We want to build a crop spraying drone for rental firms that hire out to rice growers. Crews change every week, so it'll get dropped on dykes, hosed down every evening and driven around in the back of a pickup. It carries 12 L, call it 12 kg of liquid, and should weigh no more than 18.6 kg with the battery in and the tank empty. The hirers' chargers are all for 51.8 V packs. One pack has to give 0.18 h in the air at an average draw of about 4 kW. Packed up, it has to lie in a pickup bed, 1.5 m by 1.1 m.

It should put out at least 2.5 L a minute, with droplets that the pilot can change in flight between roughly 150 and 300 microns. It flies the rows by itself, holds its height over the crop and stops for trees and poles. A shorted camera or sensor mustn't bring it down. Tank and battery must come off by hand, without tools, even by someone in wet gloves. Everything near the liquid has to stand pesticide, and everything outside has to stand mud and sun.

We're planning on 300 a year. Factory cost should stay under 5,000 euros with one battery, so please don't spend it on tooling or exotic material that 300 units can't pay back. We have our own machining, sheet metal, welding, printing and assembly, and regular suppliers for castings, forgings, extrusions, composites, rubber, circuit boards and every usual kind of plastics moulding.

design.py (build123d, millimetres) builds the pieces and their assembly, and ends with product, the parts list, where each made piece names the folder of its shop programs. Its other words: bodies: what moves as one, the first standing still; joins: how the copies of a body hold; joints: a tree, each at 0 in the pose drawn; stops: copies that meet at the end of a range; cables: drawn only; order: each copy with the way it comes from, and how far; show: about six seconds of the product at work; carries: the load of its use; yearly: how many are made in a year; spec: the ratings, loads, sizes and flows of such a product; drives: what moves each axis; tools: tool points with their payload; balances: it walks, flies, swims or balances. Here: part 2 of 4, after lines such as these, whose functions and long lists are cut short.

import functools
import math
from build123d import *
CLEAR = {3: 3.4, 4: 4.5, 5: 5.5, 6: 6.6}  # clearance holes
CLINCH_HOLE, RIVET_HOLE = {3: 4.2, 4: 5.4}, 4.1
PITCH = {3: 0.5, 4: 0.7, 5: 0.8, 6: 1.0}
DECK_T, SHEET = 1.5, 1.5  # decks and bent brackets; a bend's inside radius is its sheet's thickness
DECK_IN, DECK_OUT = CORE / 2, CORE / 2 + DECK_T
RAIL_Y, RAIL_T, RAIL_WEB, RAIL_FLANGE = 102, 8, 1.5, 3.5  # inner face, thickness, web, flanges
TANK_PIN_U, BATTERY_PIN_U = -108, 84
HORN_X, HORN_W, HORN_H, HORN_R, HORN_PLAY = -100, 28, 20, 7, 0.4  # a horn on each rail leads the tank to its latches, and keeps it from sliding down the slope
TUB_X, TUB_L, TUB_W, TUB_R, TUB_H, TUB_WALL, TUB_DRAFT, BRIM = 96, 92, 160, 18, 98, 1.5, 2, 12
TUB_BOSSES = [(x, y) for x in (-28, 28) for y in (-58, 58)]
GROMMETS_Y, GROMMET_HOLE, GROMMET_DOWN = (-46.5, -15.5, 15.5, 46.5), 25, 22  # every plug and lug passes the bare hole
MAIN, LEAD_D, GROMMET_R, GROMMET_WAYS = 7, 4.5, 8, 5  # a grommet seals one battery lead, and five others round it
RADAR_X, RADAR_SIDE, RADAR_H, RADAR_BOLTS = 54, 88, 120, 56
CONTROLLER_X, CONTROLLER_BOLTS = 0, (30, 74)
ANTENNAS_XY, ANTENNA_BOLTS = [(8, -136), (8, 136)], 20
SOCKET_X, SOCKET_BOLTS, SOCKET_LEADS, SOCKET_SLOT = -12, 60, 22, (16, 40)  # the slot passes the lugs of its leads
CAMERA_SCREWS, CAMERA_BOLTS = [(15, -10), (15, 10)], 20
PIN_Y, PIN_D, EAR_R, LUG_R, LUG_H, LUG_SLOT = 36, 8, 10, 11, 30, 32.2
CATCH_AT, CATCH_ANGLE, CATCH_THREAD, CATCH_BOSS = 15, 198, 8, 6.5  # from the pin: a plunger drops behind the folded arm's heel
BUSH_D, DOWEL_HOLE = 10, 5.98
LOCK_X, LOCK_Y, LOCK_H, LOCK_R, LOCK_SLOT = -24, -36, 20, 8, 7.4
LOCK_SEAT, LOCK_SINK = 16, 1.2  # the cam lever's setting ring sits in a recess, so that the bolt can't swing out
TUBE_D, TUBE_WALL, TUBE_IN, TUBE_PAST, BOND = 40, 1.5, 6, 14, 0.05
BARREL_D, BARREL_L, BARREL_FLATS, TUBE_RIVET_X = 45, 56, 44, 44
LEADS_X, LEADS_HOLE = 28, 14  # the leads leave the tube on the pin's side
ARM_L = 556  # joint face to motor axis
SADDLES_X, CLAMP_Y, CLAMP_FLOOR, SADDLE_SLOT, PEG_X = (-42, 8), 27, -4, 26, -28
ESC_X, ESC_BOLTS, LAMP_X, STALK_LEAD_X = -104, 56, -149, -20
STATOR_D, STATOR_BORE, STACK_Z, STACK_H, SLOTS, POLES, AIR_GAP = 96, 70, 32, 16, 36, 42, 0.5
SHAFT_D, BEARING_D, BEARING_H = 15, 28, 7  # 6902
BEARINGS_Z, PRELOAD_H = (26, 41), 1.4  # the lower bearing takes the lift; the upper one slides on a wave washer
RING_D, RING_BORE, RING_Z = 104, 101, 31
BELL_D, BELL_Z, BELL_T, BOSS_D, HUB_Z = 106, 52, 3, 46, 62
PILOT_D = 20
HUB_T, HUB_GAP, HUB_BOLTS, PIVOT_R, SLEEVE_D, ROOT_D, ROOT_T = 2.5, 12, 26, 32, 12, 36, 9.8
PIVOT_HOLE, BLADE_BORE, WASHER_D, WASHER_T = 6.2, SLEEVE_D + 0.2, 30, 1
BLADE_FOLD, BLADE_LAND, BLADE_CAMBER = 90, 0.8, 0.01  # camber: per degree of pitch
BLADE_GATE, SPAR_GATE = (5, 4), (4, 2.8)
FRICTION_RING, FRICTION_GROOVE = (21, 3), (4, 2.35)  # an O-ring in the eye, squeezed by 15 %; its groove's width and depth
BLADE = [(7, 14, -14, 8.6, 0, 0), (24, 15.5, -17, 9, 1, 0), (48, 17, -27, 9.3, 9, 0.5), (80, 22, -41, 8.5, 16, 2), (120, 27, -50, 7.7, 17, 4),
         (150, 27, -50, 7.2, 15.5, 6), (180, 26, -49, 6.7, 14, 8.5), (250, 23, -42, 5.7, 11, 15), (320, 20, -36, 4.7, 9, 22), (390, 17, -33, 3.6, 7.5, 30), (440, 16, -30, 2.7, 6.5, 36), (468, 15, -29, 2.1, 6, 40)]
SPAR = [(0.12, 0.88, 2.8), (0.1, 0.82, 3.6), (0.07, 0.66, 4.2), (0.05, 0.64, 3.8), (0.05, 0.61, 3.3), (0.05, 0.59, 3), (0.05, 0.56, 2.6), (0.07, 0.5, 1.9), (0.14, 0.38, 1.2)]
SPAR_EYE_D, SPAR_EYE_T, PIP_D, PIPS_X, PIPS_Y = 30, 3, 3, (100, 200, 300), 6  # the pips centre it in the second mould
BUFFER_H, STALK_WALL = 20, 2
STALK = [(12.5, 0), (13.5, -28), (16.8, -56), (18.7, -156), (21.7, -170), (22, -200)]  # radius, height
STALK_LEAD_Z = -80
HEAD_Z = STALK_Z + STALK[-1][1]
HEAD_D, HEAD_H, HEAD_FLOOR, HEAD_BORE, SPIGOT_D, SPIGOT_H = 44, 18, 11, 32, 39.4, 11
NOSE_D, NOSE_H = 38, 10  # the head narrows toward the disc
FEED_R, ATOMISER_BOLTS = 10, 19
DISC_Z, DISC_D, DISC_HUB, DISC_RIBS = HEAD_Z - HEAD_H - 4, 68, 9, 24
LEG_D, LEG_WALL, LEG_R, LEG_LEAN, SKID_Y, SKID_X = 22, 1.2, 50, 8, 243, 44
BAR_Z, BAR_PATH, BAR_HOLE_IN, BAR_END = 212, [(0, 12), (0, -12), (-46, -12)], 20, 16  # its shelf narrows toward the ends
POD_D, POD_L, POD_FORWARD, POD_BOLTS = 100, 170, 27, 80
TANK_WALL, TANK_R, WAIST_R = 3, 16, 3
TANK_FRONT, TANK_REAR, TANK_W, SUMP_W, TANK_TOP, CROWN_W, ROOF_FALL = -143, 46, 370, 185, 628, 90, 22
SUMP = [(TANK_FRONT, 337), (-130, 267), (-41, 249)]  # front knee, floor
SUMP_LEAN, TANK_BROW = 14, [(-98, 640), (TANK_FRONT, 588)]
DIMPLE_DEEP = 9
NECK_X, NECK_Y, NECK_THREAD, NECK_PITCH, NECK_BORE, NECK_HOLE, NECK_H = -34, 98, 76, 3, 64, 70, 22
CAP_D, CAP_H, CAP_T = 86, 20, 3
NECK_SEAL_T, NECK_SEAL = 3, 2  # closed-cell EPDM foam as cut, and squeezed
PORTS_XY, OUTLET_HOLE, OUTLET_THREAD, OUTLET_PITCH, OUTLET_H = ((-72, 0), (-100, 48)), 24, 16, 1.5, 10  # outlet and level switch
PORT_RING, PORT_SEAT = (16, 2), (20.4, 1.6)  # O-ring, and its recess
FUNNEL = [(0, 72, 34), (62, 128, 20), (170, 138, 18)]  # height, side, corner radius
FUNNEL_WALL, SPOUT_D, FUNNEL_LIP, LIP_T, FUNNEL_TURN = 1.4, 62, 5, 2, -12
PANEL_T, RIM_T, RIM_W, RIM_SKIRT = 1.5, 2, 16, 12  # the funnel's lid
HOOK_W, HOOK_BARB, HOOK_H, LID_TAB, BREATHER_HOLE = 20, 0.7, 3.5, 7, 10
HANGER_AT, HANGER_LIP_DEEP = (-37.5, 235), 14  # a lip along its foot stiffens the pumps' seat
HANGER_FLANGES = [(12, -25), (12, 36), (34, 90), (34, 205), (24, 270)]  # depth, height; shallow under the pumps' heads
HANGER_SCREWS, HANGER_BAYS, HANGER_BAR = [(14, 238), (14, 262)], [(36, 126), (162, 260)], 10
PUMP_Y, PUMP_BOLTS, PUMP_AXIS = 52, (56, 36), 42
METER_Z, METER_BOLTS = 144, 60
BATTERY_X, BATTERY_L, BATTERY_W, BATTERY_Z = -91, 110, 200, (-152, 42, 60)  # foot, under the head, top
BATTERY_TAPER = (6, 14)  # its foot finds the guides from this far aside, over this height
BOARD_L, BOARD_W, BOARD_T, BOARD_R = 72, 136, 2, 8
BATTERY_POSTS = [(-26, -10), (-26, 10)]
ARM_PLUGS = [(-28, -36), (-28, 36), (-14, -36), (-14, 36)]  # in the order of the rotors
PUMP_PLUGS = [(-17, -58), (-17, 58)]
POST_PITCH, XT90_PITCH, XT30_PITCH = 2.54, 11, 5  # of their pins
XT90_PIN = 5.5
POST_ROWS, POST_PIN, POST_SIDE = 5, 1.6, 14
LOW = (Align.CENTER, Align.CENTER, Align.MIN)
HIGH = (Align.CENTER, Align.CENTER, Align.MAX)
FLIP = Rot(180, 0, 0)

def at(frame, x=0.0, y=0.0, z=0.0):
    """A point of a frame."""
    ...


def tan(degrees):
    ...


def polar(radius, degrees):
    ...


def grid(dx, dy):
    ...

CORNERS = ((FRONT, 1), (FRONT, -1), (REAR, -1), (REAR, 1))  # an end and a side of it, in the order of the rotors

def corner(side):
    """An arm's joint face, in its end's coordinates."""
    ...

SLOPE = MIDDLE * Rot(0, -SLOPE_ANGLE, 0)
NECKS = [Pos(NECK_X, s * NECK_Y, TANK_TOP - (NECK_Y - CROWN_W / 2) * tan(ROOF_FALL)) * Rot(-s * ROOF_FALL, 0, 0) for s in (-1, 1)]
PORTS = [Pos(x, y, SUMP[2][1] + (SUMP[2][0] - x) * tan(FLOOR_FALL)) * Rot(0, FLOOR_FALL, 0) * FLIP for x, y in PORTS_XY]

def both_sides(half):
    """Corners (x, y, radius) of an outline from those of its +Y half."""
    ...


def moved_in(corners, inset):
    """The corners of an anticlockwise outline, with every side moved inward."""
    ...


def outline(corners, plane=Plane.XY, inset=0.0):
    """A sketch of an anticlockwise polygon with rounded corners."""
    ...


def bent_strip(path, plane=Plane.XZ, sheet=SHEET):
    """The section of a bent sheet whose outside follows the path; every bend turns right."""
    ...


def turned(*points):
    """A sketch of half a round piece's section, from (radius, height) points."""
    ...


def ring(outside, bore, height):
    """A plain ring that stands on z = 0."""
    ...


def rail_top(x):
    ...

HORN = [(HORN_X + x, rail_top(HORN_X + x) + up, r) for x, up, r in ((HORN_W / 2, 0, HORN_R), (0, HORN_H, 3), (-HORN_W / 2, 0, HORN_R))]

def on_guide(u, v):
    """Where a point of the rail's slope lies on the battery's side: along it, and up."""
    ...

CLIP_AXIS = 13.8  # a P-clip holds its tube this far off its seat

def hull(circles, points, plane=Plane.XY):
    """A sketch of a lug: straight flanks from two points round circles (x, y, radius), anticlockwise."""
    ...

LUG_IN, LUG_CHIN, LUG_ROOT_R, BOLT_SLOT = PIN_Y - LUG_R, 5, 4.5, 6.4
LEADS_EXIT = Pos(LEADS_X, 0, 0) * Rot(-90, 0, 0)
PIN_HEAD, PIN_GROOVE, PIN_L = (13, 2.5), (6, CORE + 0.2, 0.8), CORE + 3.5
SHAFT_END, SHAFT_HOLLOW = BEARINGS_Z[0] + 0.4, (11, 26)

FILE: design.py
def make_motor_shaft():
    r, top = SHAFT_D / 2, HUB_Z + HUB_T
    with BuildPart() as shaft:  # k5 in the bearings, 0.03 tight in the bell
        revolve(turned((0, SHAFT_END), (r - 0.5, SHAFT_END), (r, SHAFT_END + 0.5), (r, BELL_Z - 0.5), (r + 0.015, BELL_Z), (r + 0.015, HUB_Z), (PILOT_D / 2 - 0.02, HUB_Z),
                       (PILOT_D / 2 - 0.02, top - 0.5), (PILOT_D / 2 - 0.5, top), (0, top)))
        with Locations((0, 0, top)):
            Hole(SHAFT_HOLLOW[0] / 2, SHAFT_HOLLOW[1])
        Hole(2.5)  # M5
    return shaft.part


SPACER_D, SPACER_H, RETAINER_T = 19, BELL_Z - BEARINGS_Z[1] - BEARING_H, 2
BEARING_GAP = BEARINGS_Z[1] - BEARINGS_Z[0] - BEARING_H


def make_bell_spacer():
    return ring(SPACER_D, SHAFT_D + 0.1, SPACER_H)


def make_bearing_spacer():
    return ring(SPACER_D, SHAFT_D + 0.1, BEARING_GAP)


def make_shaft_retainer():
    return ring(SPACER_D, CLEAR[5], RETAINER_T)


HUB_PLAN = both_sides([(PIVOT_R + 13, 11, 9), (14, 20, 20), (-14, 20, 20), (-PIVOT_R - 13, 11, 9)])


def make_hub_plate():
    with BuildPart() as plate:
        extrude(outline(HUB_PLAN), HUB_T)
        Hole(PILOT_D / 2)
        with Locations(*grid(HUB_BOLTS, HUB_BOLTS)):
            Hole(CLEAR[4] / 2)
        with Locations((-PIVOT_R, 0), (PIVOT_R, 0)):
            Hole(PIVOT_HOLE / 2)
    return plate.part


def camber(row, hand, t):
    """The blade's middle line, from the leading edge (t = 0) to the trailing edge (t = 1)."""
    x, lead, trail, _, pitch, rise = row
    y = lead + (trail - lead) * t
    return Vector(x, hand * y, rise + y * tan(pitch) + BLADE_CAMBER * min(pitch, 10) * (lead - trail) * t * (1 - t))


def half_thickness(row, t):
    """An even oval at the root; further out an aerofoil, thickest at a quarter of the chord, whose thin tail keeps the mass forward against flutter."""
    foil = min(row[4], 9) / 9
    u = t ** (1 - foil / 2)
    return (BLADE_LAND + (row[3] - BLADE_LAND) * (4 * u * (1 - u)) ** (0.8 + foil * (u > 0.5))) / 2


def lens(middle, halves):
    """A section about a middle line, with a small land at each edge."""
    with BuildLine() as section:
        faces = [Spline(*[point + Vector(0, 0, side * half) for point, half in zip(middle, halves)]) for side in (1, -1)]
        for end in (0, 1):
            Line(faces[0] @ end, faces[1] @ end)
    return Face(section.wire())


@functools.cache
def blade_foil(hand):
    marks = (0, 0.03, 0.1, 0.25, 0.45, 0.7, 0.9, 1)
    with BuildPart() as foil:
        loft([lens([camber(row, hand, t) for t in marks], [half_thickness(row, t) for t in marks]) for row in BLADE])
    return foil.part


@functools.cache
def blade_outside(hand):
    """Skin and spar as one."""
    with BuildPart() as part:
        add(blade_foil(hand))
        with BuildSketch():
            Circle(ROOT_D / 2)
        extrude(amount=ROOT_T / 2, both=True, taper=2)
        with Locations((-ROOT_D / 2, 0)):  # a flat for the gate
            Box(1.5, *BLADE_GATE, align=(Align.MIN, Align.CENTER, Align.CENTER))
        Hole(BLADE_BORE / 2)
        with BuildSketch(Plane.XY.offset(ROOT_T / 2)):  # groove for the friction ring
            Circle((sum(FRICTION_RING) + FRICTION_GROOVE[0]) / 2)
            Circle((sum(FRICTION_RING) - FRICTION_GROOVE[0]) / 2, mode=Mode.SUBTRACT)
        extrude(amount=-FRICTION_GROOVE[1], mode=Mode.SUBTRACT)
    return part.part


@functools.cache
def spar_room(hand):
    """The spar, without its bore and with its pips left long."""
    marks, swell = (0, 0.15, 0.4, 0.7, 1), (0, 0.7, 1, 0.6, 0)
    with BuildPart() as room:
        loft([lens([camber(row, hand, start + (end - start) * t) for t in marks], [(BLADE_LAND + (thick - BLADE_LAND) * share) / 2 for share in swell])
              for row, (start, end, thick) in zip(BLADE, SPAR)], ruled=True)
        Cylinder(SPAR_EYE_D / 2, SPAR_EYE_T)
        with Locations((-SPAR_EYE_D / 2, 0)):  # a flat for the gate
            Box(1.5, *SPAR_GATE, align=(Align.MIN, Align.CENTER, Align.CENTER))
        with Locations(*[(x, hand * PIPS_Y) for x in PIPS_X]):
            Cylinder(PIP_D / 2, 2 * BLADE[-1][5])
    return room.part


@functools.cache
def spar(hand):
    with BuildPart() as part:
        add(spar_room(hand))
        add(blade_outside(hand), mode=Mode.INTERSECT)
    return part.part


@functools.cache
def blade(hand):
    with BuildPart() as part:
        add(blade_outside(hand))
        add(spar_room(hand), mode=Mode.SUBTRACT)
    return part.part


def make_anticlockwise_spar():
    return spar(1)


def make_clockwise_spar():
    return spar(-1)


def make_anticlockwise_blade():
    return blade(1)


def make_clockwise_blade():
    return blade(-1)


def make_friction_washer():
    return ring(WASHER_D, SLEEVE_D + 0.4, WASHER_T)


# ---------------------------------------------------------------- stalk and atomiser

SPIGOT_SCREWS = [Rot(0, 0, a) * Pos(0, 0, STALK[-1][1] + SPIGOT_H / 2) * Rot(0, 90, 0) for a in (60, 180, 300)]
STALK_ROOF, STALK_LEAD_D = 3, 6


def stalk_body(wall, roof):
    with BuildPart() as body:
        with BuildSketch(Plane.XZ) as section:
            add(outline([(0, -roof, 0), (0, STALK[-1][1], 0), (STALK[-1][0] - wall, STALK[-1][1], 0), *[(r - wall, z, 30) for r, z in STALK[-2:0:-1]], (STALK[0][0] - wall, -roof, 1)]))
        revolve()
    return body.part


def make_stalk(drilled=True):
    with BuildPart() as stalk:
        add(stalk_body(0, 0))
        add(stalk_body(STALK_WALL, STALK_ROOF), mode=Mode.SUBTRACT)
        if drilled:
            Hole(CLEAR[6] / 2)
            with Locations(*SPIGOT_SCREWS):
                Cylinder(CLEAR[3] / 2, 30, align=LOW, mode=Mode.SUBTRACT)
            with Locations(Pos(0, 0, STALK_LEAD_Z) * Rot(0, -90, 0)):
                Cylinder(STALK_LEAD_D / 2, 30, align=LOW, mode=Mode.SUBTRACT)
    return stalk.part


FEED_Z, FEED_FLAT, FEED_THREAD = HEAD_FLOOR / 2 - HEAD_H, NOSE_D / 2 - 1, 8
HEAD_SCREWS, HEAD_SINK = [(0, s * ATOMISER_BOLTS / 2) for s in (-1, 1)], 5
HEAD_THROAT, FEED_D = 7, 2.5
SPIGOT_TAPS = [Pos(0, 0, -STALK[-1][1]) * place * Pos(0, 0, SPIGOT_D / 2) for place in SPIGOT_SCREWS]


def make_atomiser_head():
    with BuildPart() as head:
        revolve(turned((HEAD_THROAT / 2, -HEAD_H), (NOSE_D / 2 - 0.5, -HEAD_H), (NOSE_D / 2, 0.5 - HEAD_H), (NOSE_D / 2, NOSE_H - HEAD_H), (HEAD_D / 2, NOSE_H - HEAD_H + 2), (HEAD_D / 2, 0),
                       (SPIGOT_D / 2, 0), (SPIGOT_D / 2, SPIGOT_H - 1), (SPIGOT_D / 2 - 1, SPIGOT_H),
                       (HEAD_BORE / 2 + 0.5, SPIGOT_H), (HEAD_BORE / 2, SPIGOT_H - 0.5), (HEAD_BORE / 2, HEAD_FLOOR - HEAD_H), (HEAD_THROAT / 2, HEAD_FLOOR - HEAD_H)))
        with Locations(*[Pos(x, y, -HEAD_H) * FLIP for x, y in HEAD_SCREWS]):
            CounterBoreHole(CLEAR[3] / 2, 3, HEAD_SINK, HEAD_FLOOR + 1)
        with Locations(Pos(FEED_FLAT, 0, FEED_Z) * Rot(0, 90, 0)):  # M6 port, and the passage down onto the disc
            Cylinder(4.5, 3, align=LOW, mode=Mode.SUBTRACT)
            Cylinder(3, FEED_THREAD, align=HIGH, mode=Mode.SUBTRACT)
            Cylinder(2.5, FEED_FLAT - FEED_R + 2, align=HIGH, mode=Mode.SUBTRACT)
        with Locations((FEED_R, 0, FEED_Z)):
            Cylinder(FEED_D / 2, HEAD_FLOOR, align=HIGH, mode=Mode.SUBTRACT)
        with Locations(*SPIGOT_TAPS):
            Cylinder(1.5, SPIGOT_D / 2, align=HIGH, mode=Mode.SUBTRACT)  # M3
    return head.part


DISC_T, DISC_FLOOR_R, DISC_DISH, DISC_SHAFT, DISC_FLAT = 1.8, 15, 5, 4, 1.5


def make_disc():
    with BuildPart() as disc:
        revolve(outline([(0, 0, 0), (0, -DISC_HUB, 0), (DISC_FLOOR_R, -DISC_HUB, 0), (DISC_D / 2 - 0.1, DISC_DISH - DISC_HUB, 0), (DISC_D / 2, DISC_DISH - DISC_HUB + DISC_T, 0),
                         (DISC_FLOOR_R, DISC_T - DISC_HUB, 0), (4.7, DISC_T - DISC_HUB, 0.8), (4.5, 0, 0)], Plane.XZ))
        with BuildPart(mode=Mode.PRIVATE) as rib:  # ribs draw the film into threads
            with BuildSketch(Plane.XZ):
                Polygon((16, 1 - DISC_HUB), (DISC_D / 2 - 1, DISC_DISH - DISC_HUB + 1), (DISC_D / 2 - 1, DISC_DISH - DISC_HUB + DISC_T + 1), (16, DISC_T - DISC_HUB + 1.3), align=None)
            extrude(amount=0.6, both=True)
        with PolarLocations(0, DISC_RIBS):
            add(rib.part)
        with BuildSketch():  # the shaft's flat drives it
            Circle(DISC_SHAFT / 2 + 0.1)
            with Locations((DISC_FLAT + 0.1, 0)):
                Rectangle(2, 5, align=(Align.MIN, Align.CENTER), mode=Mode.SUBTRACT)
        extrude(amount=-DISC_HUB, taper=0.55, mode=Mode.SUBTRACT)
    return disc.part


# ---------------------------------------------------------------- tank

DIMPLES = [SLOPE * Pos(TANK_PIN_U, s * SUMP_W / 2, 0) * Rot(-s * 90, 0, 0) for s in (-1, 1)]


def tank_groove(inset):
    """The section of the groove across the tank's shoulders, which sits on the rails' horns."""
    rear, tip, front = [Vector(x, z) for x, z, _ in moved_in([(x, z, 0) for x, z, _ in HORN], -HORN_PLAY)]
    return outline([(*tuple(2 * rear - tip)[:2], 0), (tip.X, tip.Y, 3), (*tuple(2 * front - tip)[:2], 0)], Plane.XZ, -inset)


@functools.cache
def tank_body(inset):
    """The shoulders that lie on the rails, and the sump that hangs between them."""
    eaves = TANK_TOP - (TANK_W - CROWN_W) / 2 * tan(ROOF_FALL)
    side = [(TANK_FRONT, rail_top(TANK_FRONT), 0), (TANK_REAR, rail_top(TANK_REAR), 0), (TANK_REAR, TANK_BROW[0][1], 0), *[(x, z, 0) for x, z in TANK_BROW]]
    front = [(-TANK_W / 2, 400, 0), (TANK_W / 2, 400, 0), (TANK_W / 2, eaves, 0), (CROWN_W / 2, TANK_TOP, 0), (-CROWN_W / 2, TANK_TOP, 0), (-TANK_W / 2, eaves, 0)]
    sump = [(TANK_FRONT + 3, 560, 0), (SUMP[0][0] + 3, SUMP[0][1], 0), *[(x, z, 0) for x, z in SUMP[1:]], (SUMP[2][0] + (530 - SUMP[2][1]) * tan(SUMP_LEAN), 530, 0), (0, 560, 0)]
    with BuildPart() as tank:
        extrude(outline(side, Plane.XZ, inset), TANK_W, both=True)
        extrude(outline(front, Plane.YZ, inset), TANK_W, both=True, mode=Mode.INTERSECT)
        fillet(tank.edges(), TANK_R - inset)
        extrude(tank_groove(inset), TANK_W, both=True, mode=Mode.SUBTRACT)
        fillet(tank.edges(Select.NEW), HORN_R + 1 - inset)
        with BuildPart(mode=Mode.PRIVATE) as lower:
            extrude(outline(sump, Plane.XZ, inset), SUMP_W / 2 - inset, both=True)
            fillet(lower.edges(), TANK_R - inset)
        add(lower.part)
        fillet(tank.edges(Select.NEW), WAIST_R + inset)
        for dimple in DIMPLES:  # the plungers' pins catch here
            revolve(dimple * outline([(0, 0, 0), (0, -DIMPLE_DEEP - inset, 0), (4 + inset, -DIMPLE_DEEP - inset, 0.8 + inset), (4.8 + inset, 0, 0)], Plane.XZ), Axis(dimple), mode=Mode.SUBTRACT)
    return tank.part


def make_tank():
    with BuildPart() as tank:
        add(tank_body(0))
        add(tank_body(TANK_WALL), mode=Mode.SUBTRACT)
        with Locations(*NECKS):
            Cylinder(NECK_HOLE / 2, 4 * TANK_WALL, mode=Mode.SUBTRACT)
        with Locations(*PORTS):
            Cylinder(OUTLET_HOLE / 2, 4 * TANK_WALL, mode=Mode.SUBTRACT)
    return tank.part


NECK_FLANGE, NECK_RELIEF = (84, 3), (71.5, 9)


def make_tank_neck():
    r, (flange, flange_h), (relief, relief_z) = NECK_THREAD / 2, NECK_FLANGE, NECK_RELIEF  # M76 x 3
    with BuildPart() as neck:
        revolve(turned((NECK_BORE / 2, -TANK_WALL), (NECK_HOLE / 2 - 0.8, -TANK_WALL), (NECK_HOLE / 2 - 0.2, 0.6 - TANK_WALL), (NECK_HOLE / 2 - 0.2, 0), (flange / 2, 0), (flange / 2, flange_h),
                       (relief / 2, flange_h), (relief / 2, relief_z), (r, relief_z), (r, NECK_H - 1.5), (r - 1.5, NECK_H), (NECK_BORE / 2, NECK_H)))
    return neck.part


CAP_RELIEF = (NECK_THREAD + 1, 5)


def screw_cap(opening):
    r, roof = CAP_D / 2, CAP_H - CAP_T
    with BuildPart() as cap:
        revolve(turned((NECK_THREAD / 2, 0), (r - 1, 0), (r, 1), (r, CAP_H - 1.5), (r - 1.5, CAP_H), (opening / 2, CAP_H), (opening / 2, roof),
                       (CAP_RELIEF[0] / 2, roof), (CAP_RELIEF[0] / 2, roof - CAP_RELIEF[1]), (NECK_THREAD / 2, roof - CAP_RELIEF[1])))
    return cap.part


COLLAR_BORE = SPOUT_D + 0.2  # the funnel stays on in flight, shut by its lid


def make_tank_cap():
    return screw_cap(0)


def make_funnel_collar():
    return screw_cap(COLLAR_BORE)


def make_neck_seal():
    return ring(NECK_THREAD - 1, NECK_BORE, NECK_SEAL_T)


OUTLET_FLANGE = 34


def make_tank_port():
    seat, sink = PORT_SEAT
    with BuildPart() as outlet:  # M16 x 1.5
        revolve(turned((OUTLET_THREAD / 2, -TANK_WALL), (OUTLET_HOLE / 2 - 0.8, -TANK_WALL), (OUTLET_HOLE / 2 - 0.2, 0.6 - TANK_WALL), (OUTLET_HOLE / 2 - 0.2, 0), (OUTLET_FLANGE / 2, 0),
                       (OUTLET_FLANGE / 2, OUTLET_H - 1), (OUTLET_FLANGE / 2 - 1, OUTLET_H), (seat / 2, OUTLET_H), (seat / 2, OUTLET_H - sink), (OUTLET_THREAD / 2, OUTLET_H - sink)))
    return outlet.part


FUNNEL_TOP, FUNNEL_SIDE, FUNNEL_R = FUNNEL[-1]


def square(side, radius, z=0.0):
    with BuildSketch(Plane.XY.offset(z)) as sketch:
        RectangleRounded(side, side, radius)
    return sketch.sketch


def funnel_body(wall):
    with BuildPart() as body:
        loft([square(side - 2 * wall, r - wall, z + (wall if z == 0 else 0)) for z, side, r in FUNNEL], ruled=True)
    return body.part


def make_funnel():
    with BuildPart() as funnel:
        add(funnel_body(0))
        extrude(square(FUNNEL_SIDE + 2 * FUNNEL_LIP, FUNNEL_R + FUNNEL_LIP, FUNNEL_TOP), -LIP_T)
        fillet(funnel.faces().filter_by(Plane.XY).sort_by(Axis.Z)[1].inner_wires().edges(), 0.6)
        Cone(SPOUT_D / 2 - 0.1, SPOUT_D / 2, CAP_T, align=HIGH)
        add(funnel_body(FUNNEL_WALL), mode=Mode.SUBTRACT)
        Cone(SPOUT_D / 2 - FUNNEL_WALL - 0.2, SPOUT_D / 2 - FUNNEL_WALL, 2 * CAP_T, mode=Mode.SUBTRACT)
    return funnel.part


PANEL_SIDE, PANEL_R, LID_TOP = FUNNEL_SIDE + 4, FUNNEL_R + 2, NECK_SEAL + PANEL_T + RIM_T
LIP_EDGE = FUNNEL_SIDE / 2 + FUNNEL_LIP


def make_lid_panel():
    with BuildPart() as panel:
        extrude(square(PANEL_SIDE, PANEL_R), PANEL_T)
        Hole(BREATHER_HOLE / 2)
    return panel.part


def make_lid_seal():  # it stays in the lid behind the hooks
    with BuildPart() as seal:
        extrude(square(2 * LIP_EDGE, FUNNEL_R + FUNNEL_LIP), NECK_SEAL_T)
        extrude(square(FUNNEL_SIDE - 4, FUNNEL_R - 2), NECK_SEAL_T, mode=Mode.SUBTRACT)
    return seal.part


def hook_slots():
    """The slots through which the mould forms the catching faces of the lid's hooks."""
    with BuildPart() as slots:
        with BuildSketch(Plane.XY.offset(-LIP_T)):
            with PolarLocations(LIP_EDGE + 0.4, 4):
                Rectangle(3.4, HOOK_W + 2, align=(Align.MAX, Align.CENTER))
        extrude(amount=LIP_T + LID_TOP, taper=-1)
    return slots.part


def make_funnel_rim():
    """The lid's frame. Four hooks snap under the funnel's lip; the tab peels the first one off."""
    inside, r, foot = 2 * LIP_EDGE + 0.4, FUNNEL_R + FUNNEL_LIP + 0.2, LID_TOP - RIM_SKIRT
    with BuildPart() as rim:
        extrude(square(inside + 2 * RIM_T + 0.6, r + RIM_T + 0.3, foot), RIM_SKIRT, taper=2)
        fillet(rim.faces().sort_by(Axis.Z)[-1].edges(), 1.5)
        with BuildSketch(Plane.XY.offset(foot)):
            with Locations((0, inside / 2 + RIM_T)):
                RectangleRounded(HOOK_W + 8, 2 * LID_TAB, 4)
        extrude(amount=RIM_T, taper=2)
        extrude(square(inside, r, NECK_SEAL), -RIM_SKIRT, taper=-2, mode=Mode.SUBTRACT)
        extrude(square(PANEL_SIDE + 0.6, PANEL_R + 0.3, NECK_SEAL), PANEL_T, mode=Mode.SUBTRACT)
        extrude(square(inside - 2 * RIM_W, 12), RIM_SKIRT, mode=Mode.SUBTRACT)
        with BuildPart(mode=Mode.PRIVATE) as hook:
            extrude(turned((LIP_EDGE + 0.8, -LIP_T), (LIP_EDGE - HOOK_BARB, -LIP_T), (LIP_EDGE - HOOK_BARB, -LIP_T - 0.6), (LIP_EDGE + 0.8, -LIP_T - HOOK_H)), HOOK_W / 2, both=True)
        with PolarLocations(0, 4):
            add(hook.part)
        add(hook_slots(), mode=Mode.SUBTRACT)
    return rim.part


HANGER_DEEP, HANGER_FOOT, HANGER_TOP = max(HANGER_FLANGES)[0], HANGER_FLANGES[0][1], HANGER_FLANGES[-1][1]
HANGER_PATH = [(HANGER_DEEP, -RAIL_Y), (0, -RAIL_Y), (0, RAIL_Y), (HANGER_DEEP, RAIL_Y)]
HANGER_WINDOW_W, HANGER_LIP_W = 176, 190
HANGER_LIP = [(HANGER_LIP_DEEP, HANGER_FOOT - 2 * SHEET), (0, HANGER_FOOT - 2 * SHEET), (0, 0)]
PUMP_HOLES = [(s * PUMP_Y + y, z) for s in (-1, 1) for y, z in grid(*PUMP_BOLTS)]
METER_HOLES = [(s * METER_BOLTS / 2, METER_Z) for s in (-1, 1)]


def hanger_windows(low, high):
    """Three triangles that leave a pair of diagonals, which meet at the flow meter."""
    near, far = sorted((low, high), key=lambda z: abs(z - METER_Z))
    with BuildSketch(Plane.YZ) as windows:
        with Locations((0, (low + high) / 2)):
            Rectangle(HANGER_WINDOW_W, high - low)
        for side in (-1, 1):
            run = Vector(side * HANGER_WINDOW_W / 2, far - near)
            with Locations((run.X / 2, (low + high) / 2)):
                Rectangle(run.length + HANGER_BAR, HANGER_BAR, rotation=math.degrees(math.atan2(run.Y, run.X)), mode=Mode.SUBTRACT)
        fillet(windows.vertices(), 5)
    return windows.sketch


def make_pump_hanger():
    with BuildPart() as hanger:
        extrude(bent_strip(HANGER_PATH, Plane.XY.offset(HANGER_FOOT)), HANGER_TOP - HANGER_FOOT)
        flank = [(0, HANGER_FOOT, 0), *[(x, z, 20 if HANGER_FOOT < z < HANGER_TOP else 4) for x, z in HANGER_FLANGES], (0, HANGER_TOP, 0)]
        extrude(outline(flank, Plane.XZ), RAIL_Y, both=True, mode=Mode.INTERSECT)
        extrude(bent_strip(HANGER_LIP), HANGER_LIP_W / 2, both=True)
        for bay in HANGER_BAYS:
            extrude(hanger_windows(*bay), SHEET, both=True, mode=Mode.SUBTRACT)
        with BuildSketch(Plane.YZ):
            with Locations(*PUMP_HOLES, *METER_HOLES):
                Circle(CLEAR[4] / 2)
        extrude(amount=SHEET, mode=Mode.SUBTRACT)
        with BuildSketch(Plane.XZ):
            with Locations(*HANGER_SCREWS):
                Circle(CLINCH_HOLE[4] / 2)
        extrude(amount=RAIL_Y, both=True, mode=Mode.SUBTRACT)
    return hanger.part


def make_power_board():
    with BuildPart() as board:
        with BuildSketch():
            RectangleRounded(BOARD_L, BOARD_W, BOARD_R)
            with Locations(*TUB_BOSSES):
                Circle(1.6, mode=Mode.SUBTRACT)
            for places, pitch, rows, d in ((BATTERY_POSTS, POST_PITCH, (POST_ROWS, POST_ROWS), POST_PIN), (ARM_PLUGS, XT90_PITCH, (1, 2), XT90_PIN), (PUMP_PLUGS, XT30_PITCH, (1, 2), 1.8)):
                with Locations(*places), GridLocations(pitch, pitch, *rows):
                    Circle(d / 2, mode=Mode.SUBTRACT)
        extrude(amount=BOARD_T)
    return board.part


# ---------------------------------------------------------------- standard parts

CAP_HEAD = {3: (5.5, 3, 2.5), 4: (7, 4, 3), 5: (8.5, 5, 4), 6: (10, 6, 5)}  # across, high, key
BUTTON_HEAD = {3: (5.7, 1.65, 2), 4: (7.6, 2.2, 2.5), 5: (9.5, 2.75, 3), 6: (10.5, 3.3, 4)}
NUT = {3: (5.5, 2.4, 4), 4: (7, 3.2, 5), 5: (8, 4.7, 6.2), 6: (10, 5.2, 7)}  # across flats, hexagon, with the nylon ring


def screw(d, length, head, domed):
    across, high, key = head
    with BuildPart() as part:
        revolve(turned((0, high), (0, -length), (0.39 * d, -length), (d / 2, 0.12 * d - length), (d / 2, 0), (across / 2, 0),
                       *(((across / 2, 0.15 * high), (0.42 * across, 0.55 * high), (0.28 * across, high)) if domed else ((across / 2, 0.9 * high), (0.45 * across, high)))))
        with BuildSketch(Plane.XY.offset(high)):
            RegularPolygon(key / 2, 6, major_radius=False)
        extrude(amount=-0.6 * high, mode=Mode.SUBTRACT)
    return part.part


def cap_screw(d, length):
    return screw(d, length, CAP_HEAD[d], False)


def button_screw(d, length):
    return screw(d, length, BUTTON_HEAD[d], True)


def lock_nut(d):
    flats, hexagon, height = NUT[d]
    with BuildPart() as nut:
        with BuildSketch():
            RegularPolygon(flats / 2, 6, major_radius=False)
        extrude(amount=hexagon)
        Cylinder(0.47 * flats, height, align=LOW)
        fillet(nut.edges().sort_by(Axis.Z)[-1], 0.5)
        Cylinder(d / 2, height, align=LOW, mode=Mode.SUBTRACT)
    return nut.part


def clinch_nut(d):
    across, high = {3: (6.3, 1.5), 4: (7.9, 2)}[d]
    with BuildPart() as nut:
        revolve(turned((d / 2, -0.9), (CLINCH_HOLE[d] / 2, -0.9), (CLINCH_HOLE[d] / 2, 0), (across / 2, 0), (across / 2, high), (d / 2, high)))
    return nut.part


def make_clinch_stud():
    with BuildPart() as stud:
        Cylinder(1.5, 10, align=LOW)
        chamfer(stud.edges().sort_by(Axis.Z)[-1], 0.36)
    return stud.part


def o_ring(bore, cord):
    with BuildPart() as part:
        Torus((bore + cord) / 2, cord / 2)
    return part.part


def insert(d, length):
    with BuildPart() as part:
        Cylinder(d / 2 + 0.5, length, align=HIGH)
        Hole(d / 2)
    return part.part


def blind_rivet(grip):
    """As set; the mandrel's stump is drawn in one with it"""
    with BuildPart() as rivet:
        revolve(turned((0, -1), (1.1, -1), (1.1, 1.7), (2.6, 1.4), (4.2, 0.6), (4.2, 0), (2, 0), (2, -grip), (2.9, -grip), (2.9, -grip - 1.8), (2, -grip - 2.6), (1.4, -grip - 4), (0, -grip - 4)))
    return rivet.part


def make_wave_washer():  # at its working height; free, it is 3.4 high
    sheet, turns = 0.3, range(0, 360, 10)
    with BuildPart() as washer:
        rims = [Edge.make_spline([(*polar(r, a), (PRELOAD_H - sheet) * (1 + math.cos(math.radians(3 * a))) / 2) for a in turns], periodic=True) for r in (11.5, 13.8)]
        extrude(Face.make_surface_from_curves(*rims), sheet, dir=(0, 0, 1))
    return washer.part


# The arm lock, from its pivot. Shut, the cam has passed its dead centre and the handle lies on the barrel.
# Whole turns of the lever on the bolt bring it near; the setting ring, on the washer's fine thread, sets its 4 kN and takes up wear.
CAM_R, CAM_THROW, CAM_PAST, LEVER_OPEN, LEVER_W, LEVER_PIVOT_D = 9, 2, 8, 120, 14, 10
LOCK_WASHER_D, LOCK_WASHER_T = LOCK_SEAT - 0.4, 2
SETTING_THREAD, SETTING_PITCH, SETTING_H, SETTING_RANGE = 10, 0.75, 4, 1.5
LOCK_WASHER_Z = SETTING_H + SETTING_RANGE / 2  # its underside, from the floor of the recess
CAM_AT = polar(CAM_THROW, 180 + CAM_PAST)
LEVER_X = LUG_R - LOCK_SINK + LOCK_WASHER_Z + LOCK_WASHER_T + CAM_R - CAM_AT[0]
LEVER_REST = 24  # from its pivot to where the handle lies on the barrel
LEVER_HANDLE = [(0, -6, 0), (11, 0, 10), (LEVER_REST, 8, 20), (60, 2, 1.5), (61, 6.5, 1.5), (LEVER_REST, -LOCK_Y - BARREL_D / 2, 0), (0, 8, 0)]


def make_lock_washer():
    with BuildPart() as washer:
        Cylinder(LOCK_WASHER_D / 2, LOCK_WASHER_T, align=LOW)
        Cylinder(SETTING_THREAD / 2, SETTING_H, align=HIGH)
        Hole(3.1)
    return washer.part


def make_setting_ring():  # its knurl is left out
    return ring(LOCK_WASHER_D, SETTING_THREAD, SETTING_H)


def make_lock_lever():
    with BuildPart() as lever:
        with BuildSketch():
            add(outline(LEVER_HANDLE))
            with Locations(CAM_AT):
                Circle(CAM_R)
        extrude(amount=LEVER_W / 2, both=True)
        Hole(LEVER_PIVOT_D / 2 + 0.03)
        with Locations(Rot(0, 0, LEVER_OPEN - 90) * Pos(3.02, 0, 0)):  # the slot's floor meets the bolt when the lever is open
            Box(20, 40, BOLT_SLOT, align=(Align.MAX, Align.CENTER, Align.CENTER), mode=Mode.SUBTRACT)
    return lever.part


def make_lever_pivot():
    with BuildPart() as pivot:
        Cylinder(LEVER_PIVOT_D / 2, LEVER_W)
        with Locations(Rot(0, 90, 0)):
            Hole(3)
    return pivot.part


def make_dowel():
    with BuildPart() as dowel:
        Cylinder(3, LOCK_H, align=LOW)
        chamfer(dowel.edges().filter_by(GeomType.CIRCLE), 0.6)
    return dowel.part


def make_e_clip():
    with BuildPart() as clip:
        add(ring(12, PIN_GROOVE[0], 0.7))
        with Locations((5, 0)):
            Box(10, 5.3, 3, mode=Mode.SUBTRACT)
    return clip.part


BALL_TRACK, BALL_D = (BEARING_D + SHAFT_D) / 2, 3.5


def make_bearing_inner():
    with BuildPart() as inner:
        add(ring(19.2, SHAFT_D, BEARING_H))
        with Locations((0, 0, BEARING_H / 2)):
            Torus(BALL_TRACK / 2, BALL_D / 2 + 0.02, mode=Mode.SUBTRACT)
    return inner.part


def make_bearing_outer():  # with its seals, and its row of balls as one ring
    with BuildPart() as outer:
        add(ring(BEARING_D, 19.4, BEARING_H))
        with Locations((0, 0, BEARING_H / 2)):
            Torus(BALL_TRACK / 2, BALL_D / 2)
    return outer.part


def make_bush():
    with BuildPart() as bush:
        revolve(turned((PIN_D / 2, -8.5), (BUSH_D / 2 - 0.25, -8.5), (BUSH_D / 2, -7.9), (BUSH_D / 2, 0), (7.5, 0), (7.5, 1), (PIN_D / 2, 1)))
    return bush.part


SWING_BOLT_L = 55


def make_swing_bolt():
    with BuildPart() as bolt:
        Cylinder(7, 7)
        with BuildSketch(Plane.YZ):
            Circle(3)
        extrude(amount=SWING_BOLT_L)
        Hole(3.04)
    return bolt.part

def make_grommet():  # it is slit from each way to its rim, and unused ways keep their skin; slits and skins are left out
    r = GROMMET_HOLE / 2
    with BuildPart() as grommet:
        revolve(outline([(MAIN / 2, -TUB_WALL - 2, 0), (r + 2.5, -TUB_WALL - 2, 0.8), (r + 2.5, -TUB_WALL, 0.8), (r, -TUB_WALL, 0), (r, 0, 0), (r + 2.5, 0, 0.8), (r + 2.5, 2, 0.8), (MAIN / 2, 2, 0)], Plane.XZ))
        with PolarLocations(GROMMET_R, GROMMET_WAYS):
            Hole(LEAD_D / 2)
    return grommet.part


def make_arm_grommet():
    """As it sits in the round wall of barrel and tube."""
    with BuildPart() as grommet:
        for start, end, r in ((TUBE_D / 2 - TUBE_WALL - 1.5, TUBE_D / 2 - TUBE_WALL, 9), (TUBE_D / 2 - TUBE_WALL, BARREL_D / 2, LEADS_HOLE / 2), (BARREL_D / 2, BARREL_D / 2 + 1.5, 9)):
            with BuildPart():
                with Locations(Pos(LEADS_X, 0, 0) * Rot(0, 90, 0)):
                    Cylinder(end, 20)
                    Cylinder(start, 20, mode=Mode.SUBTRACT)
                with Locations(LEADS_EXIT):
                    Cylinder(r, BARREL_D, align=LOW, mode=Mode.INTERSECT)
        with Locations(LEADS_EXIT):
            Cylinder(5, BARREL_D, align=LOW, mode=Mode.SUBTRACT)
    return grommet.part


PLUNGER, CATCH = (10, 15, 5, 8), (CATCH_THREAD, 6.5, 4, 6)  # thread, its length, pin, travel


def plunger_body(thread, length, pin, _):
    with BuildPart() as body:
        Cylinder(thread / 2, length, align=HIGH)
        chamfer(body.edges().group_by(Axis.Z)[0], 0.6)
        with BuildSketch():
            RegularPolygon(0.625 * thread, 6, major_radius=False)
        extrude(amount=6)
        Hole(pin / 2 + 0.03)
    return body.part


def plunger_pin(thread, length, pin, travel):
    tip, waist, knob, top = -length - travel, 0.625 * thread, thread, 6.3 + 2 * thread
    with BuildPart() as part:
        revolve(outline([(0, tip, 0), (pin / 2, tip, 0.5), (pin / 2, 6.3, 0), (waist, 6.3, 0), (waist, top - 12, 5), (knob, top - 8, 2), (knob, top, 4), (0, top, 0)], Plane.XZ))
    return part.part


def make_clip_band():
    with BuildPart() as band:
        with BuildSketch(Plane.XZ):
            with Locations((0, CLIP_AXIS)):
                Circle(CLIP_AXIS)
            Rectangle(BAR_HOLE_IN + 7.5, 2.2, align=Align.MIN)
            with Locations((0, CLIP_AXIS)):
                Circle(CLIP_AXIS - 1, mode=Mode.SUBTRACT)
        extrude(amount=7.5, both=True)
        with Locations((BAR_HOLE_IN, 0)):
            Cylinder(3.2, 6, mode=Mode.SUBTRACT)
    return band.part


def make_clip_liner():
    with BuildPart() as liner:
        with BuildSketch(Plane.XZ):
            with Locations((0, CLIP_AXIS)):
                Circle(CLIP_AXIS - 1)
                Circle(LEG_D / 2 - 0.2, mode=Mode.SUBTRACT)
        extrude(amount=8.7, both=True)
    return liner.part


def make_buffer_stud():
    with BuildPart() as plate:
        revolve(turned((0, -18), (2.3, -18), (3, -17.3), (3, 0), (12.2, 0), (12.2, 2), (0, 2)))
    return plate.part


def make_buffer_rubber():
    with BuildPart() as rubber:
        revolve(turned((0, 2), (12.5, 2), (12.5, BUFFER_H - 2), (4.7, BUFFER_H - 2), (4.7, BUFFER_H - 7), (0, BUFFER_H - 7)))
    return rubber.part


def make_buffer_socket():
    with BuildPart() as plate:
        revolve(turned((0, BUFFER_H - 7), (4.68, BUFFER_H - 7), (4.68, BUFFER_H - 2), (12.2, BUFFER_H - 2), (12.2, BUFFER_H), (3, BUFFER_H), (3, BUFFER_H - 6), (0, BUFFER_H - 6)))
    return plate.part


HOSE_D, SUCTION_D = 8, 12
HOSE_Z = -(TUBE_D + HOSE_D) / 2 - 0.2
TIES_X = (130, 320)


def make_hose_tie():
    with BuildPart() as tie:
        with BuildSketch(Plane.YZ):
            for grow, mode in ((1.1, Mode.ADD), (0, Mode.SUBTRACT)):
                with BuildSketch(mode=mode):
                    Circle(TUBE_D / 2 + grow)
                    add(hull([(0, HOSE_Z, HOSE_D / 2 + 0.3 + grow)], [polar(TUBE_D / 2 + grow - 0.05, a) for a in (220, 320)]))
            with Locations((TUBE_D / 2 + 2.5, 0)):
                Rectangle(4, 6)
        extrude(amount=2.4, both=True)
    return tie.part



def tapped(d, frame, places, depth, pitch=None):
    """Tapped holes that run down a frame's Z from the places on it."""
    return [{"male": False, "d": d, "pitch": pitch or PITCH[d], "from": at(frame, x, y), "to": at(frame, x, y, -depth)} for x, y in places]


def studded(d, pitch, start, end):
    return [{"male": True, "d": d, "pitch": pitch, "from": start, "to": end}]


def holes_for(threads):
    """The plain holes of a unit's tapped holes."""
    with BuildPart() as holes:
        for thread in threads:
            run = thread["to"] - thread["from"]
            with Locations(Plane(thread["from"], z_dir=run)):
                Cylinder(thread["d"] / 2, run.length, align=LOW)
    return holes.part


def case(length, width, height, radius=4, taper=0):
    """A housing with rounded edges that stands on z = 0."""
    with BuildPart() as box:
        with BuildSketch():
            RectangleRounded(length, width, radius)
        extrude(amount=height, taper=taper)
        fillet(box.faces().sort_by(Axis.Z)[-1].edges(), min(radius / 2, 5))
    return box.part


def push_in(place, hose, length):
    """A push-in hose coupling along a place's Z; the hose is drawn from its collet on"""
    stem, body = hose / 2 + 1, hose / 2 + 2.4
    with BuildPart() as coupling:
        revolve(place * turned((0, 0), (stem, 0), (stem, length - 13), (body, length - 13), (body, length - 2), (stem, length - 2), (stem, length), (0, length)), Axis(place))
    return coupling.part


TUBE_L = ARM_L + TUBE_PAST - TUBE_IN


def make_arm_tube():
    with BuildPart() as tube:
        with BuildSketch(Plane.YZ.offset(TUBE_IN)):
            Circle(TUBE_D / 2)
            Circle(TUBE_D / 2 - TUBE_WALL, mode=Mode.SUBTRACT)
        extrude(amount=TUBE_L)
        with Locations((TUBE_RIVET_X, 0)):
            Hole(RIVET_HOLE / 2)
        with Locations((ARM_L + PEG_X, 0)):  # through both walls, so that a tube serves left and right
            Hole(2)
        with Locations(LEADS_EXIT):
            Cylinder(LEADS_HOLE / 2, TUBE_D, align=LOW, mode=Mode.SUBTRACT)
    return tube.part


YOKE_R, SHOE_R, TOOTH_W = STATOR_BORE / 2 + 3, STATOR_D / 2 - 1.3, 2.8


def make_stator_stack():
    with BuildPart() as stack:
        with BuildSketch(Plane.XY.offset(STACK_Z)):
            Circle(STATOR_D / 2)
            Circle(SHOE_R, mode=Mode.SUBTRACT)
            with PolarLocations(STATOR_D / 2, SLOTS, 180 / SLOTS):
                Rectangle(4, 1.6, mode=Mode.SUBTRACT)
            with PolarLocations((YOKE_R + SHOE_R) / 2, SLOTS):
                Rectangle(SHOE_R - YOKE_R + 1, TOOTH_W)
            Circle(YOKE_R)
            Circle(STATOR_BORE / 2, mode=Mode.SUBTRACT)
        extrude(amount=STACK_H)
    return stack.part


def make_windings():
    with BuildPart() as windings:
        with BuildPart(mode=Mode.PRIVATE) as coil:
            with BuildSketch(Plane.YZ.offset(YOKE_R + 0.2)):
                with Locations((0, STACK_Z + STACK_H / 2)):
                    SlotOverall(STACK_H + 6.4, 6.4, rotation=90)
                    Rectangle(TOOTH_W + 0.1, STACK_H + 0.1, mode=Mode.SUBTRACT)
            extrude(amount=SHOE_R - YOKE_R - 0.6)
        with PolarLocations(0, SLOTS):
            add(coil.part)
        with Locations((0, 0, STACK_Z - 3.5)):  # the wires from coil to coil
            add(ring(2 * SHOE_R - 3, 2 * YOKE_R + 3, 1.2))
    return windings.part


def make_magnet_ring():
    inside = STATOR_D / 2 + AIR_GAP
    with BuildPart() as rotor:
        with Locations((0, 0, RING_Z)):
            add(ring(RING_D, RING_BORE, BELL_Z - RING_Z))
        with BuildSketch(Plane.XY.offset(STACK_Z)):
            with PolarLocations(inside, POLES):
                Rectangle(RING_BORE / 2 - inside + 0.2, 6, align=(Align.MIN, Align.CENTER))
        extrude(amount=STACK_H)
    return rotor.part


ESC_L = 80
ESC_THREADS = tapped(3, FLIP, [(s * ESC_BOLTS / 2, 0) for s in (-1, 1)], 6)


def make_speed_controller():
    with BuildPart() as unit:
        add(case(ESC_L, 44, 17, 3))
        with GridLocations(1, 5, 1, 8):
            Box(ESC_L - 8, 1.6, 22, align=LOW)
        add(holes_for(ESC_THREADS), mode=Mode.SUBTRACT)
    return unit.part


def make_lamp():
    with BuildPart() as lamp:
        revolve(outline([(0, -6, 0), (6, -6, 4), (6, 0, 0), (4, 0, 0), (4, 9, 0), (0, 9, 0)], Plane.XZ))
    return lamp.part


SPINNER_D, SPINNER_H, SPINNER_OUT = 28, 36, HEAD_FLOOR + HEAD_Z - HEAD_H - DISC_Z
SPINNER_THREADS = tapped(3, FLIP, HEAD_SCREWS, 5)
SPINNER_TIP = -SPINNER_OUT - DISC_HUB - 6


def make_atomiser_motor():
    with BuildPart() as motor:
        revolve(turned((2.6, 0), (SPINNER_D / 2, 0), (SPINNER_D / 2, SPINNER_H - 2), (SPINNER_D / 2 - 2, SPINNER_H), (0, SPINNER_H), (0, SPINNER_H - 2), (2.6, SPINNER_H - 2),
                       (2.6, SPINNER_H - 6), (6.3, SPINNER_H - 6), (6.3, 6), (2.6, 6)))
        add(holes_for(SPINNER_THREADS), mode=Mode.SUBTRACT)
    return motor.part


def make_atomiser_rotor():
    with BuildPart() as rotor:
        revolve(turned((0, SPINNER_TIP), (DISC_SHAFT / 2, SPINNER_TIP), (DISC_SHAFT / 2, -SPINNER_OUT), (2.55, -SPINNER_OUT), (2.55, 6.1), (6, 6.1), (6, SPINNER_H - 6.1),
                       (2.55, SPINNER_H - 6.1), (2.55, SPINNER_H - 2.5), (0, SPINNER_H - 2.5)))
        with Locations((DISC_FLAT, 0, -SPINNER_OUT)):
            Box(2, 5, 20, align=(Align.MIN, Align.CENTER, Align.MAX), mode=Mode.SUBTRACT)
    return rotor.part


VALVE_OUT, VALVE_H = 13, 30
ORIFICE = 1  # it drops 1 bar at 0.5 L/min, against 0.08 bar from banking and unlike valves, so the two discs of a pump get the same


def make_drip_valve():
    with BuildPart() as valve:
        with BuildSketch(Plane.YZ):
            Circle(3)
        extrude(amount=-6)
        with BuildSketch(Plane.YZ):
            Circle(4.4)
        extrude(amount=VALVE_OUT)
        with Locations((VALVE_OUT, 0, -6)):
            Cylinder(6.5, 22, align=LOW)
        add(push_in(Pos(VALVE_OUT, 0, 0), HOSE_D, VALVE_H))
        with BuildSketch(Plane.YZ.offset(-5)):
            Circle(1.5)
        extrude(amount=VALVE_OUT + 5, mode=Mode.SUBTRACT)
        with BuildSketch(Plane.YZ):
            Circle(ORIFICE / 2)
        extrude(amount=-6, mode=Mode.SUBTRACT)
        with Locations((VALVE_OUT, 0, -2)):
            Cylinder(1.7, VALVE_H + 2, align=LOW, mode=Mode.SUBTRACT)
    return valve.part


# A pump lies along +Y from its foot's middle, motor inward.
PUMP_THREADS = tapped(4, Rot(0, -90, 0), [(z, y) for y, z in grid(*PUMP_BOLTS)], 7)
PUMP_HEAD_Y, PUMP_INLET, PUMP_OUTLET = 60, (90, -14), 46


def pump_place(y):
    return Plane((PUMP_AXIS, y, 0), z_dir=(0, 1, 0))


def pump(side):
    with BuildPart() as unit:
        Box(8, PUMP_BOLTS[0] + 12, PUMP_BOLTS[1] + 12, align=(Align.MIN, Align.CENTER, Align.CENTER))
        Box(PUMP_AXIS, 50, 24, align=(Align.MIN, Align.CENTER, Align.CENTER))
        for start, end, radius in ((-44, 18, 25), (18, 46, 32)):  # motor, crank case
            with BuildSketch(pump_place(start)):
                Circle(radius)
            extrude(amount=end - start)
        with BuildSketch(pump_place(50)):  # valve head with its screw ears
            Circle(30)
            with PolarLocations(32, 4, 45):
                Circle(7)
        extrude(amount=22)
        with BuildSketch(pump_place(46)):
            Circle(28)
        extrude(amount=4)
        add(push_in(Pos(PUMP_AXIS, PUMP_HEAD_Y, PUMP_INLET[1]) * Rot(-90, 0, 0), SUCTION_D, PUMP_INLET[0] - PUMP_HEAD_Y))
        add(push_in(Pos(PUMP_AXIS, PUMP_HEAD_Y, 0), HOSE_D, PUMP_OUTLET))
        for start, end, radius in ((-44, 42, 4.05), (-34, 10, 12.5), (24, 38, 13)):
            with BuildSketch(pump_place(start)):
                Circle(radius)
            extrude(amount=end - start, mode=Mode.SUBTRACT)
        add(holes_for(PUMP_THREADS), mode=Mode.SUBTRACT)
        if side < 0:
            mirror(about=Plane.XZ, mode=Mode.REPLACE)
    return unit.part


def make_left_pump():
    return pump(-1)


def make_right_pump():
    return pump(1)


def make_pump_shaft():
    with BuildPart() as shaft:
        for start, end, radius, off in ((-43, 41, 4, 0), (-33.9, 9.9, 12, 0), (26, 36, 11, 1.5)):  # shaft, magnet, eccentric
            with BuildSketch(Plane.XZ.offset(-start)):
                with Locations((off, 0)):
                    Circle(radius)
            extrude(amount=start - end)
    return shaft.part


METER_THREADS = tapped(4, FLIP, [(0, s * METER_BOLTS / 2) for s in (-1, 1)], 7)
METER_PORT = (13, 58, 28)  # from the middle along, across, above the foot


def make_flow_meter():
    with BuildPart() as meter:
        add(case(50, 84, 37, 6))
        for x, y in grid(2 * METER_PORT[0], 2):
            add(push_in(Pos(x, 0, METER_PORT[2]) * Rot(-90 * y, 0, 0), HOSE_D, METER_PORT[1]))
        add(holes_for(METER_THREADS), mode=Mode.SUBTRACT)
    return meter.part


TEE_ARM, TEE_H = 20, 12
TEE_THREADS = tapped(4, Pos(), [(0, 0)], 8)


def make_hose_tee():
    with BuildPart() as tee:
        Cylinder(6, TEE_H + 6, align=HIGH)
        for turn in (Rot(90, 0, 0), Rot(-90, 0, 0), Rot(0, -90, 0)):
            add(push_in(Pos(0, 0, -TEE_H) * turn, HOSE_D, TEE_ARM))
        add(holes_for(TEE_THREADS), mode=Mode.SUBTRACT)
    return tee.part


STRAINER_AXIS, STRAINER_END, NIPPLE_D, NIPPLE_H, PORT_NUT = 36, 50, 14, 20, 5


def make_tank_valve():  # its poppet, which the strainer's socket holds open, is left out
    with BuildPart() as valve:
        revolve(turned((0, -12), (OUTLET_THREAD / 2, -12), (OUTLET_THREAD / 2, 0), (NIPPLE_D / 2, 0), (NIPPLE_D / 2, NIPPLE_H - 1), (NIPPLE_D / 2 - 1, NIPPLE_H), (0, NIPPLE_H)))
        with BuildSketch():
            RegularPolygon(11, 6, major_radius=False)
        extrude(amount=PORT_NUT)
        Hole(4.5)
    return valve.part


def make_strainer():
    with BuildPart() as strainer:
        with Locations((0, 0, PORT_NUT)):
            Cylinder(11, STRAINER_AXIS - PORT_NUT, align=LOW)
        with Locations((-11, 0, 12)):  # the latch's button
            Box(6, 12, 8)
        with Locations(Pos(0, 0, STRAINER_AXIS) * Rot(90, 0, 0)):
            Cylinder(17, 60)
        with Locations(Pos(0, 0, STRAINER_AXIS) * Rot(0, -90, 0)):  # screw cap over the mesh
            Cylinder(15, 24, align=LOW)
        for side in (-1, 1):
            add(push_in(Pos(0, 0, STRAINER_AXIS) * Rot(90 * side, 0, 0), SUCTION_D, STRAINER_END))
        with Locations(Pos(0, 0, STRAINER_AXIS) * Rot(90, 0, 0)):
            Cylinder(14, 54, mode=Mode.SUBTRACT)
            Cylinder(3.2, 2 * STRAINER_END, mode=Mode.SUBTRACT)
        Cylinder(NIPPLE_D / 2 + 0.03, NIPPLE_H, align=LOW, mode=Mode.SUBTRACT)
        Cylinder(4.5, STRAINER_AXIS, align=LOW, mode=Mode.SUBTRACT)
    return strainer.part


LEVEL_PLUG_END = 28


def make_level_switch():
    with BuildPart() as switch:
        revolve(turned((0, -58), (4, -58), (4, -52), (6.8, -52), (6.8, -30), (4, -30), (4, -12), (OUTLET_THREAD / 2, -12), (OUTLET_THREAD / 2, 0), (4, 0), (4, 14), (0, 14)))
        with BuildSketch():
            RegularPolygon(11, 6, major_radius=False)
        extrude(amount=PORT_NUT)
    return switch.part


def make_level_plug():
    with BuildPart() as plug:
        revolve(turned((4.03, PORT_NUT), (6, PORT_NUT), (6, 18), (4, LEVEL_PLUG_END), (0, LEVEL_PLUG_END), (0, 14), (4.03, 14)))
    return plug.part


def make_filler_basket():  # the mesh in its windows is left out
    with BuildPart() as basket:
        revolve(turned((0, -70), (24, -70), (28, 0), (33, 0), (33, 1.5), (26.8, 1.5), (22.9, -68.8), (0, -68.8)))
        with Locations((0, 0, -35)), PolarLocations(25, 6):
            Box(10, 20, 58, mode=Mode.SUBTRACT)
        Box(56, 2, 12, align=LOW)  # grip
    return basket.part


def make_breather():
    with BuildPart() as valve:
        revolve(turned((0, -2), (BREATHER_HOLE / 2, -2), (6.5, 0), (BREATHER_HOLE / 2, 0), (BREATHER_HOLE / 2, PANEL_T), (8, PANEL_T), (5, PANEL_T + 2), (0, PANEL_T + 2)))
    return valve.part


SOCKET_H, SOCKET_BLADE = BATTERY_Z[1] - DECK_OUT - 0.5, (12, 44, 11)
SOCKET_THREADS = tapped(4, FLIP, [(0, s * SOCKET_BOLTS / 2) for s in (-1, 1)], 8)


def make_battery_socket():
    with BuildPart() as socket:
        add(case(28, SOCKET_BOLTS + 14, SOCKET_H, 5))
        with Locations((0, 0, SOCKET_H)):
            add(case(*SOCKET_BLADE, 3))
        add(holes_for(SOCKET_THREADS), mode=Mode.SUBTRACT)
    return socket.part


def make_battery():
    foot, neck, top = BATTERY_Z
    nose = SOCKET_X - BATTERY_X
    with BuildPart() as pack:
        with BuildSketch(Plane.XY.offset(foot)):
            RectangleRounded(BATTERY_L, BATTERY_W, 5)
            with Locations((0, BATTERY_W / 2), (0, -BATTERY_W / 2)):
                Rectangle(BATTERY_L - 28, 16, mode=Mode.SUBTRACT)
        extrude(amount=neck - foot)
        aside, up = BATTERY_TAPER
        with BuildPart(mode=Mode.INTERSECT):
            loft([outline(both_sides([(BATTERY_L / 2 - inset, BATTERY_W / 2 - inset, 5), (inset - BATTERY_L / 2, BATTERY_W / 2 - inset, 5)]), Plane.XY.offset(z))
                  for inset, z in ((aside, foot), (0, foot + up), (0, neck))], ruled=True)
        with Locations((0, 0, foot)):  # cooling ribs
            with GridLocations(11, BATTERY_W - 16, 7, 2):
                Box(5, 8, 92, align=LOW, mode=Mode.SUBTRACT)
        with Locations((0, 0, neck)):
            add(case(BATTERY_L + 2, BATTERY_W + 7, top - neck, 8))
            with Locations((nose - 12, 0)):
                add(case(64, 96, top - neck - 1, 8))
            with Locations((nose, 0)):
                Box(SOCKET_BLADE[0] + 0.6, SOCKET_BLADE[1] + 0.6, SOCKET_BLADE[2] + 1, align=LOW, mode=Mode.SUBTRACT)
        with Locations((0, 0, top)):  # sunk grip
            Box(70, 120, 30, align=HIGH, mode=Mode.SUBTRACT)
            Box(18, 120, 8, align=HIGH)
        x, z = on_guide(BATTERY_PIN_U, 0)
        with Locations(*[Pos(x, s * BATTERY_W / 2, z) * Rot(90, 0, 0) for s in (-1, 1)]):
            Cylinder(2.7, 30, mode=Mode.SUBTRACT)
    return pack.part


CONTROLLER = (56, 88, 24)
CONTROLLER_THREADS = tapped(3, FLIP, grid(*CONTROLLER_BOLTS), 8)


def make_flight_controller():
    with BuildPart() as unit:
        add(case(*CONTROLLER))
        with GridLocations(1, 14, 1, 6):  # sockets
            with Locations((CONTROLLER[0] / 2, 0, 12)):
                Box(4, 10, 6)
        add(holes_for(CONTROLLER_THREADS), mode=Mode.SUBTRACT)
    return unit.part


RADIO_H = 24


def make_radio():
    with BuildPart() as unit:
        add(case(BOARD_L - 6, BOARD_W - 8, BOARD_T, 3))
        add(case(60, 96, RADIO_H - 5))
        with GridLocations(6, 1, 9, 1):
            Box(1.6, 60, RADIO_H, align=LOW)
        with Locations(*TUB_BOSSES):
            Hole(CLEAR[3] / 2)
    return unit.part


RADAR_THREADS = tapped(4, FLIP, grid(RADAR_BOLTS, RADAR_BOLTS), 8)


def make_obstacle_radar():
    with BuildPart() as radar:
        add(case(RADAR_SIDE, RADAR_SIDE, RADAR_H, 20, 1.2))
        add(holes_for(RADAR_THREADS), mode=Mode.SUBTRACT)
    return radar.part


CAMERA_THREADS = tapped(3, FLIP, [(0, s * CAMERA_BOLTS / 2) for s in (-1, 1)], 7)


def make_camera():
    with BuildPart() as camera:
        add(case(32, 84, 46, 10))
        revolve(turned((0, 40), (13, 40), (13, 62), (10, 62), (9, 59), (0, 60)))
        with Locations((0, -28, 46), (0, 28, 46)):  # lamps
            Cylinder(9, 3, align=LOW)
        add(holes_for(CAMERA_THREADS), mode=Mode.SUBTRACT)
    return camera.part


ANTENNA_THREADS = tapped(3, FLIP, [(s * ANTENNA_BOLTS / 2, 0) for s in (-1, 1)], 8)


def make_antenna():
    with BuildPart() as antenna:
        revolve(outline([(0, 0, 0), (15, 0, 0), (15, 32, 0), (17.5, 36, 2), (17, 74, 5), (0, 74, 0)], Plane.XZ))
        add(holes_for(ANTENNA_THREADS), mode=Mode.SUBTRACT)
    return antenna.part


POD_AXIS, POD_CAP = -POD_D / 2 - 2, 22
POD_THREADS = tapped(4, Pos(), grid(20, POD_BOLTS), 8)


def make_terrain_radar():
    with BuildPart() as radar:
        end = [(POD_D / 2 - 1, POD_L / 2 - POD_CAP, 0), (POD_D / 2, POD_L / 2 - POD_CAP, 0), (POD_D / 2, POD_L / 2, 6), (28, POD_L / 2, 1), (26, POD_L / 2 - 2, 1), (0, POD_L / 2 - 2, 0)]
        revolve(outline(both_sides(end), Plane.XY.offset(POD_AXIS)), Axis((0, 0, POD_AXIS), (0, 1, 0)))
        Box(32, POD_BOLTS + 16, 12, align=HIGH)
        add(holes_for(POD_THREADS), mode=Mode.SUBTRACT)
    return radar.part


POST_H, ARM_PLUG_H, PUMP_PLUG_H, BUS_PLUG_H = 14, 30, 16, 18  # the board's sockets with their plugs


def keyed_plug(length, width, height):
    with BuildPart() as plug:
        Box(width, length, height, align=LOW)
        chamfer(plug.edges().filter_by(Axis.Z).group_by(Axis.Y)[-1], min(length, width) / 4)
    return plug.part


def make_battery_post():
    with BuildPart() as post:
        Box(POST_SIDE, POST_SIDE, 7, align=LOW)
        Cylinder(6, POST_H, align=LOW)
    return post.part


# ---------------------------------------------------------------- places

NAMES = ("front left", "front right", "rear left", "rear right")
SIDES = (-1, 1)  # left, right
ARMS = [end * corner(side) for end, side in CORNERS]
HINGES = [arm * (Pos() if side > 0 else FLIP) for arm, (_, side) in zip(ARMS, CORNERS)]
PINS = [arm * Pos(0, side * PIN_Y, 0) for arm, (_, side) in zip(ARMS, CORNERS)]
LOCKS = [hinge * Pos(LOCK_X, LOCK_Y, 0) for hinge in HINGES]
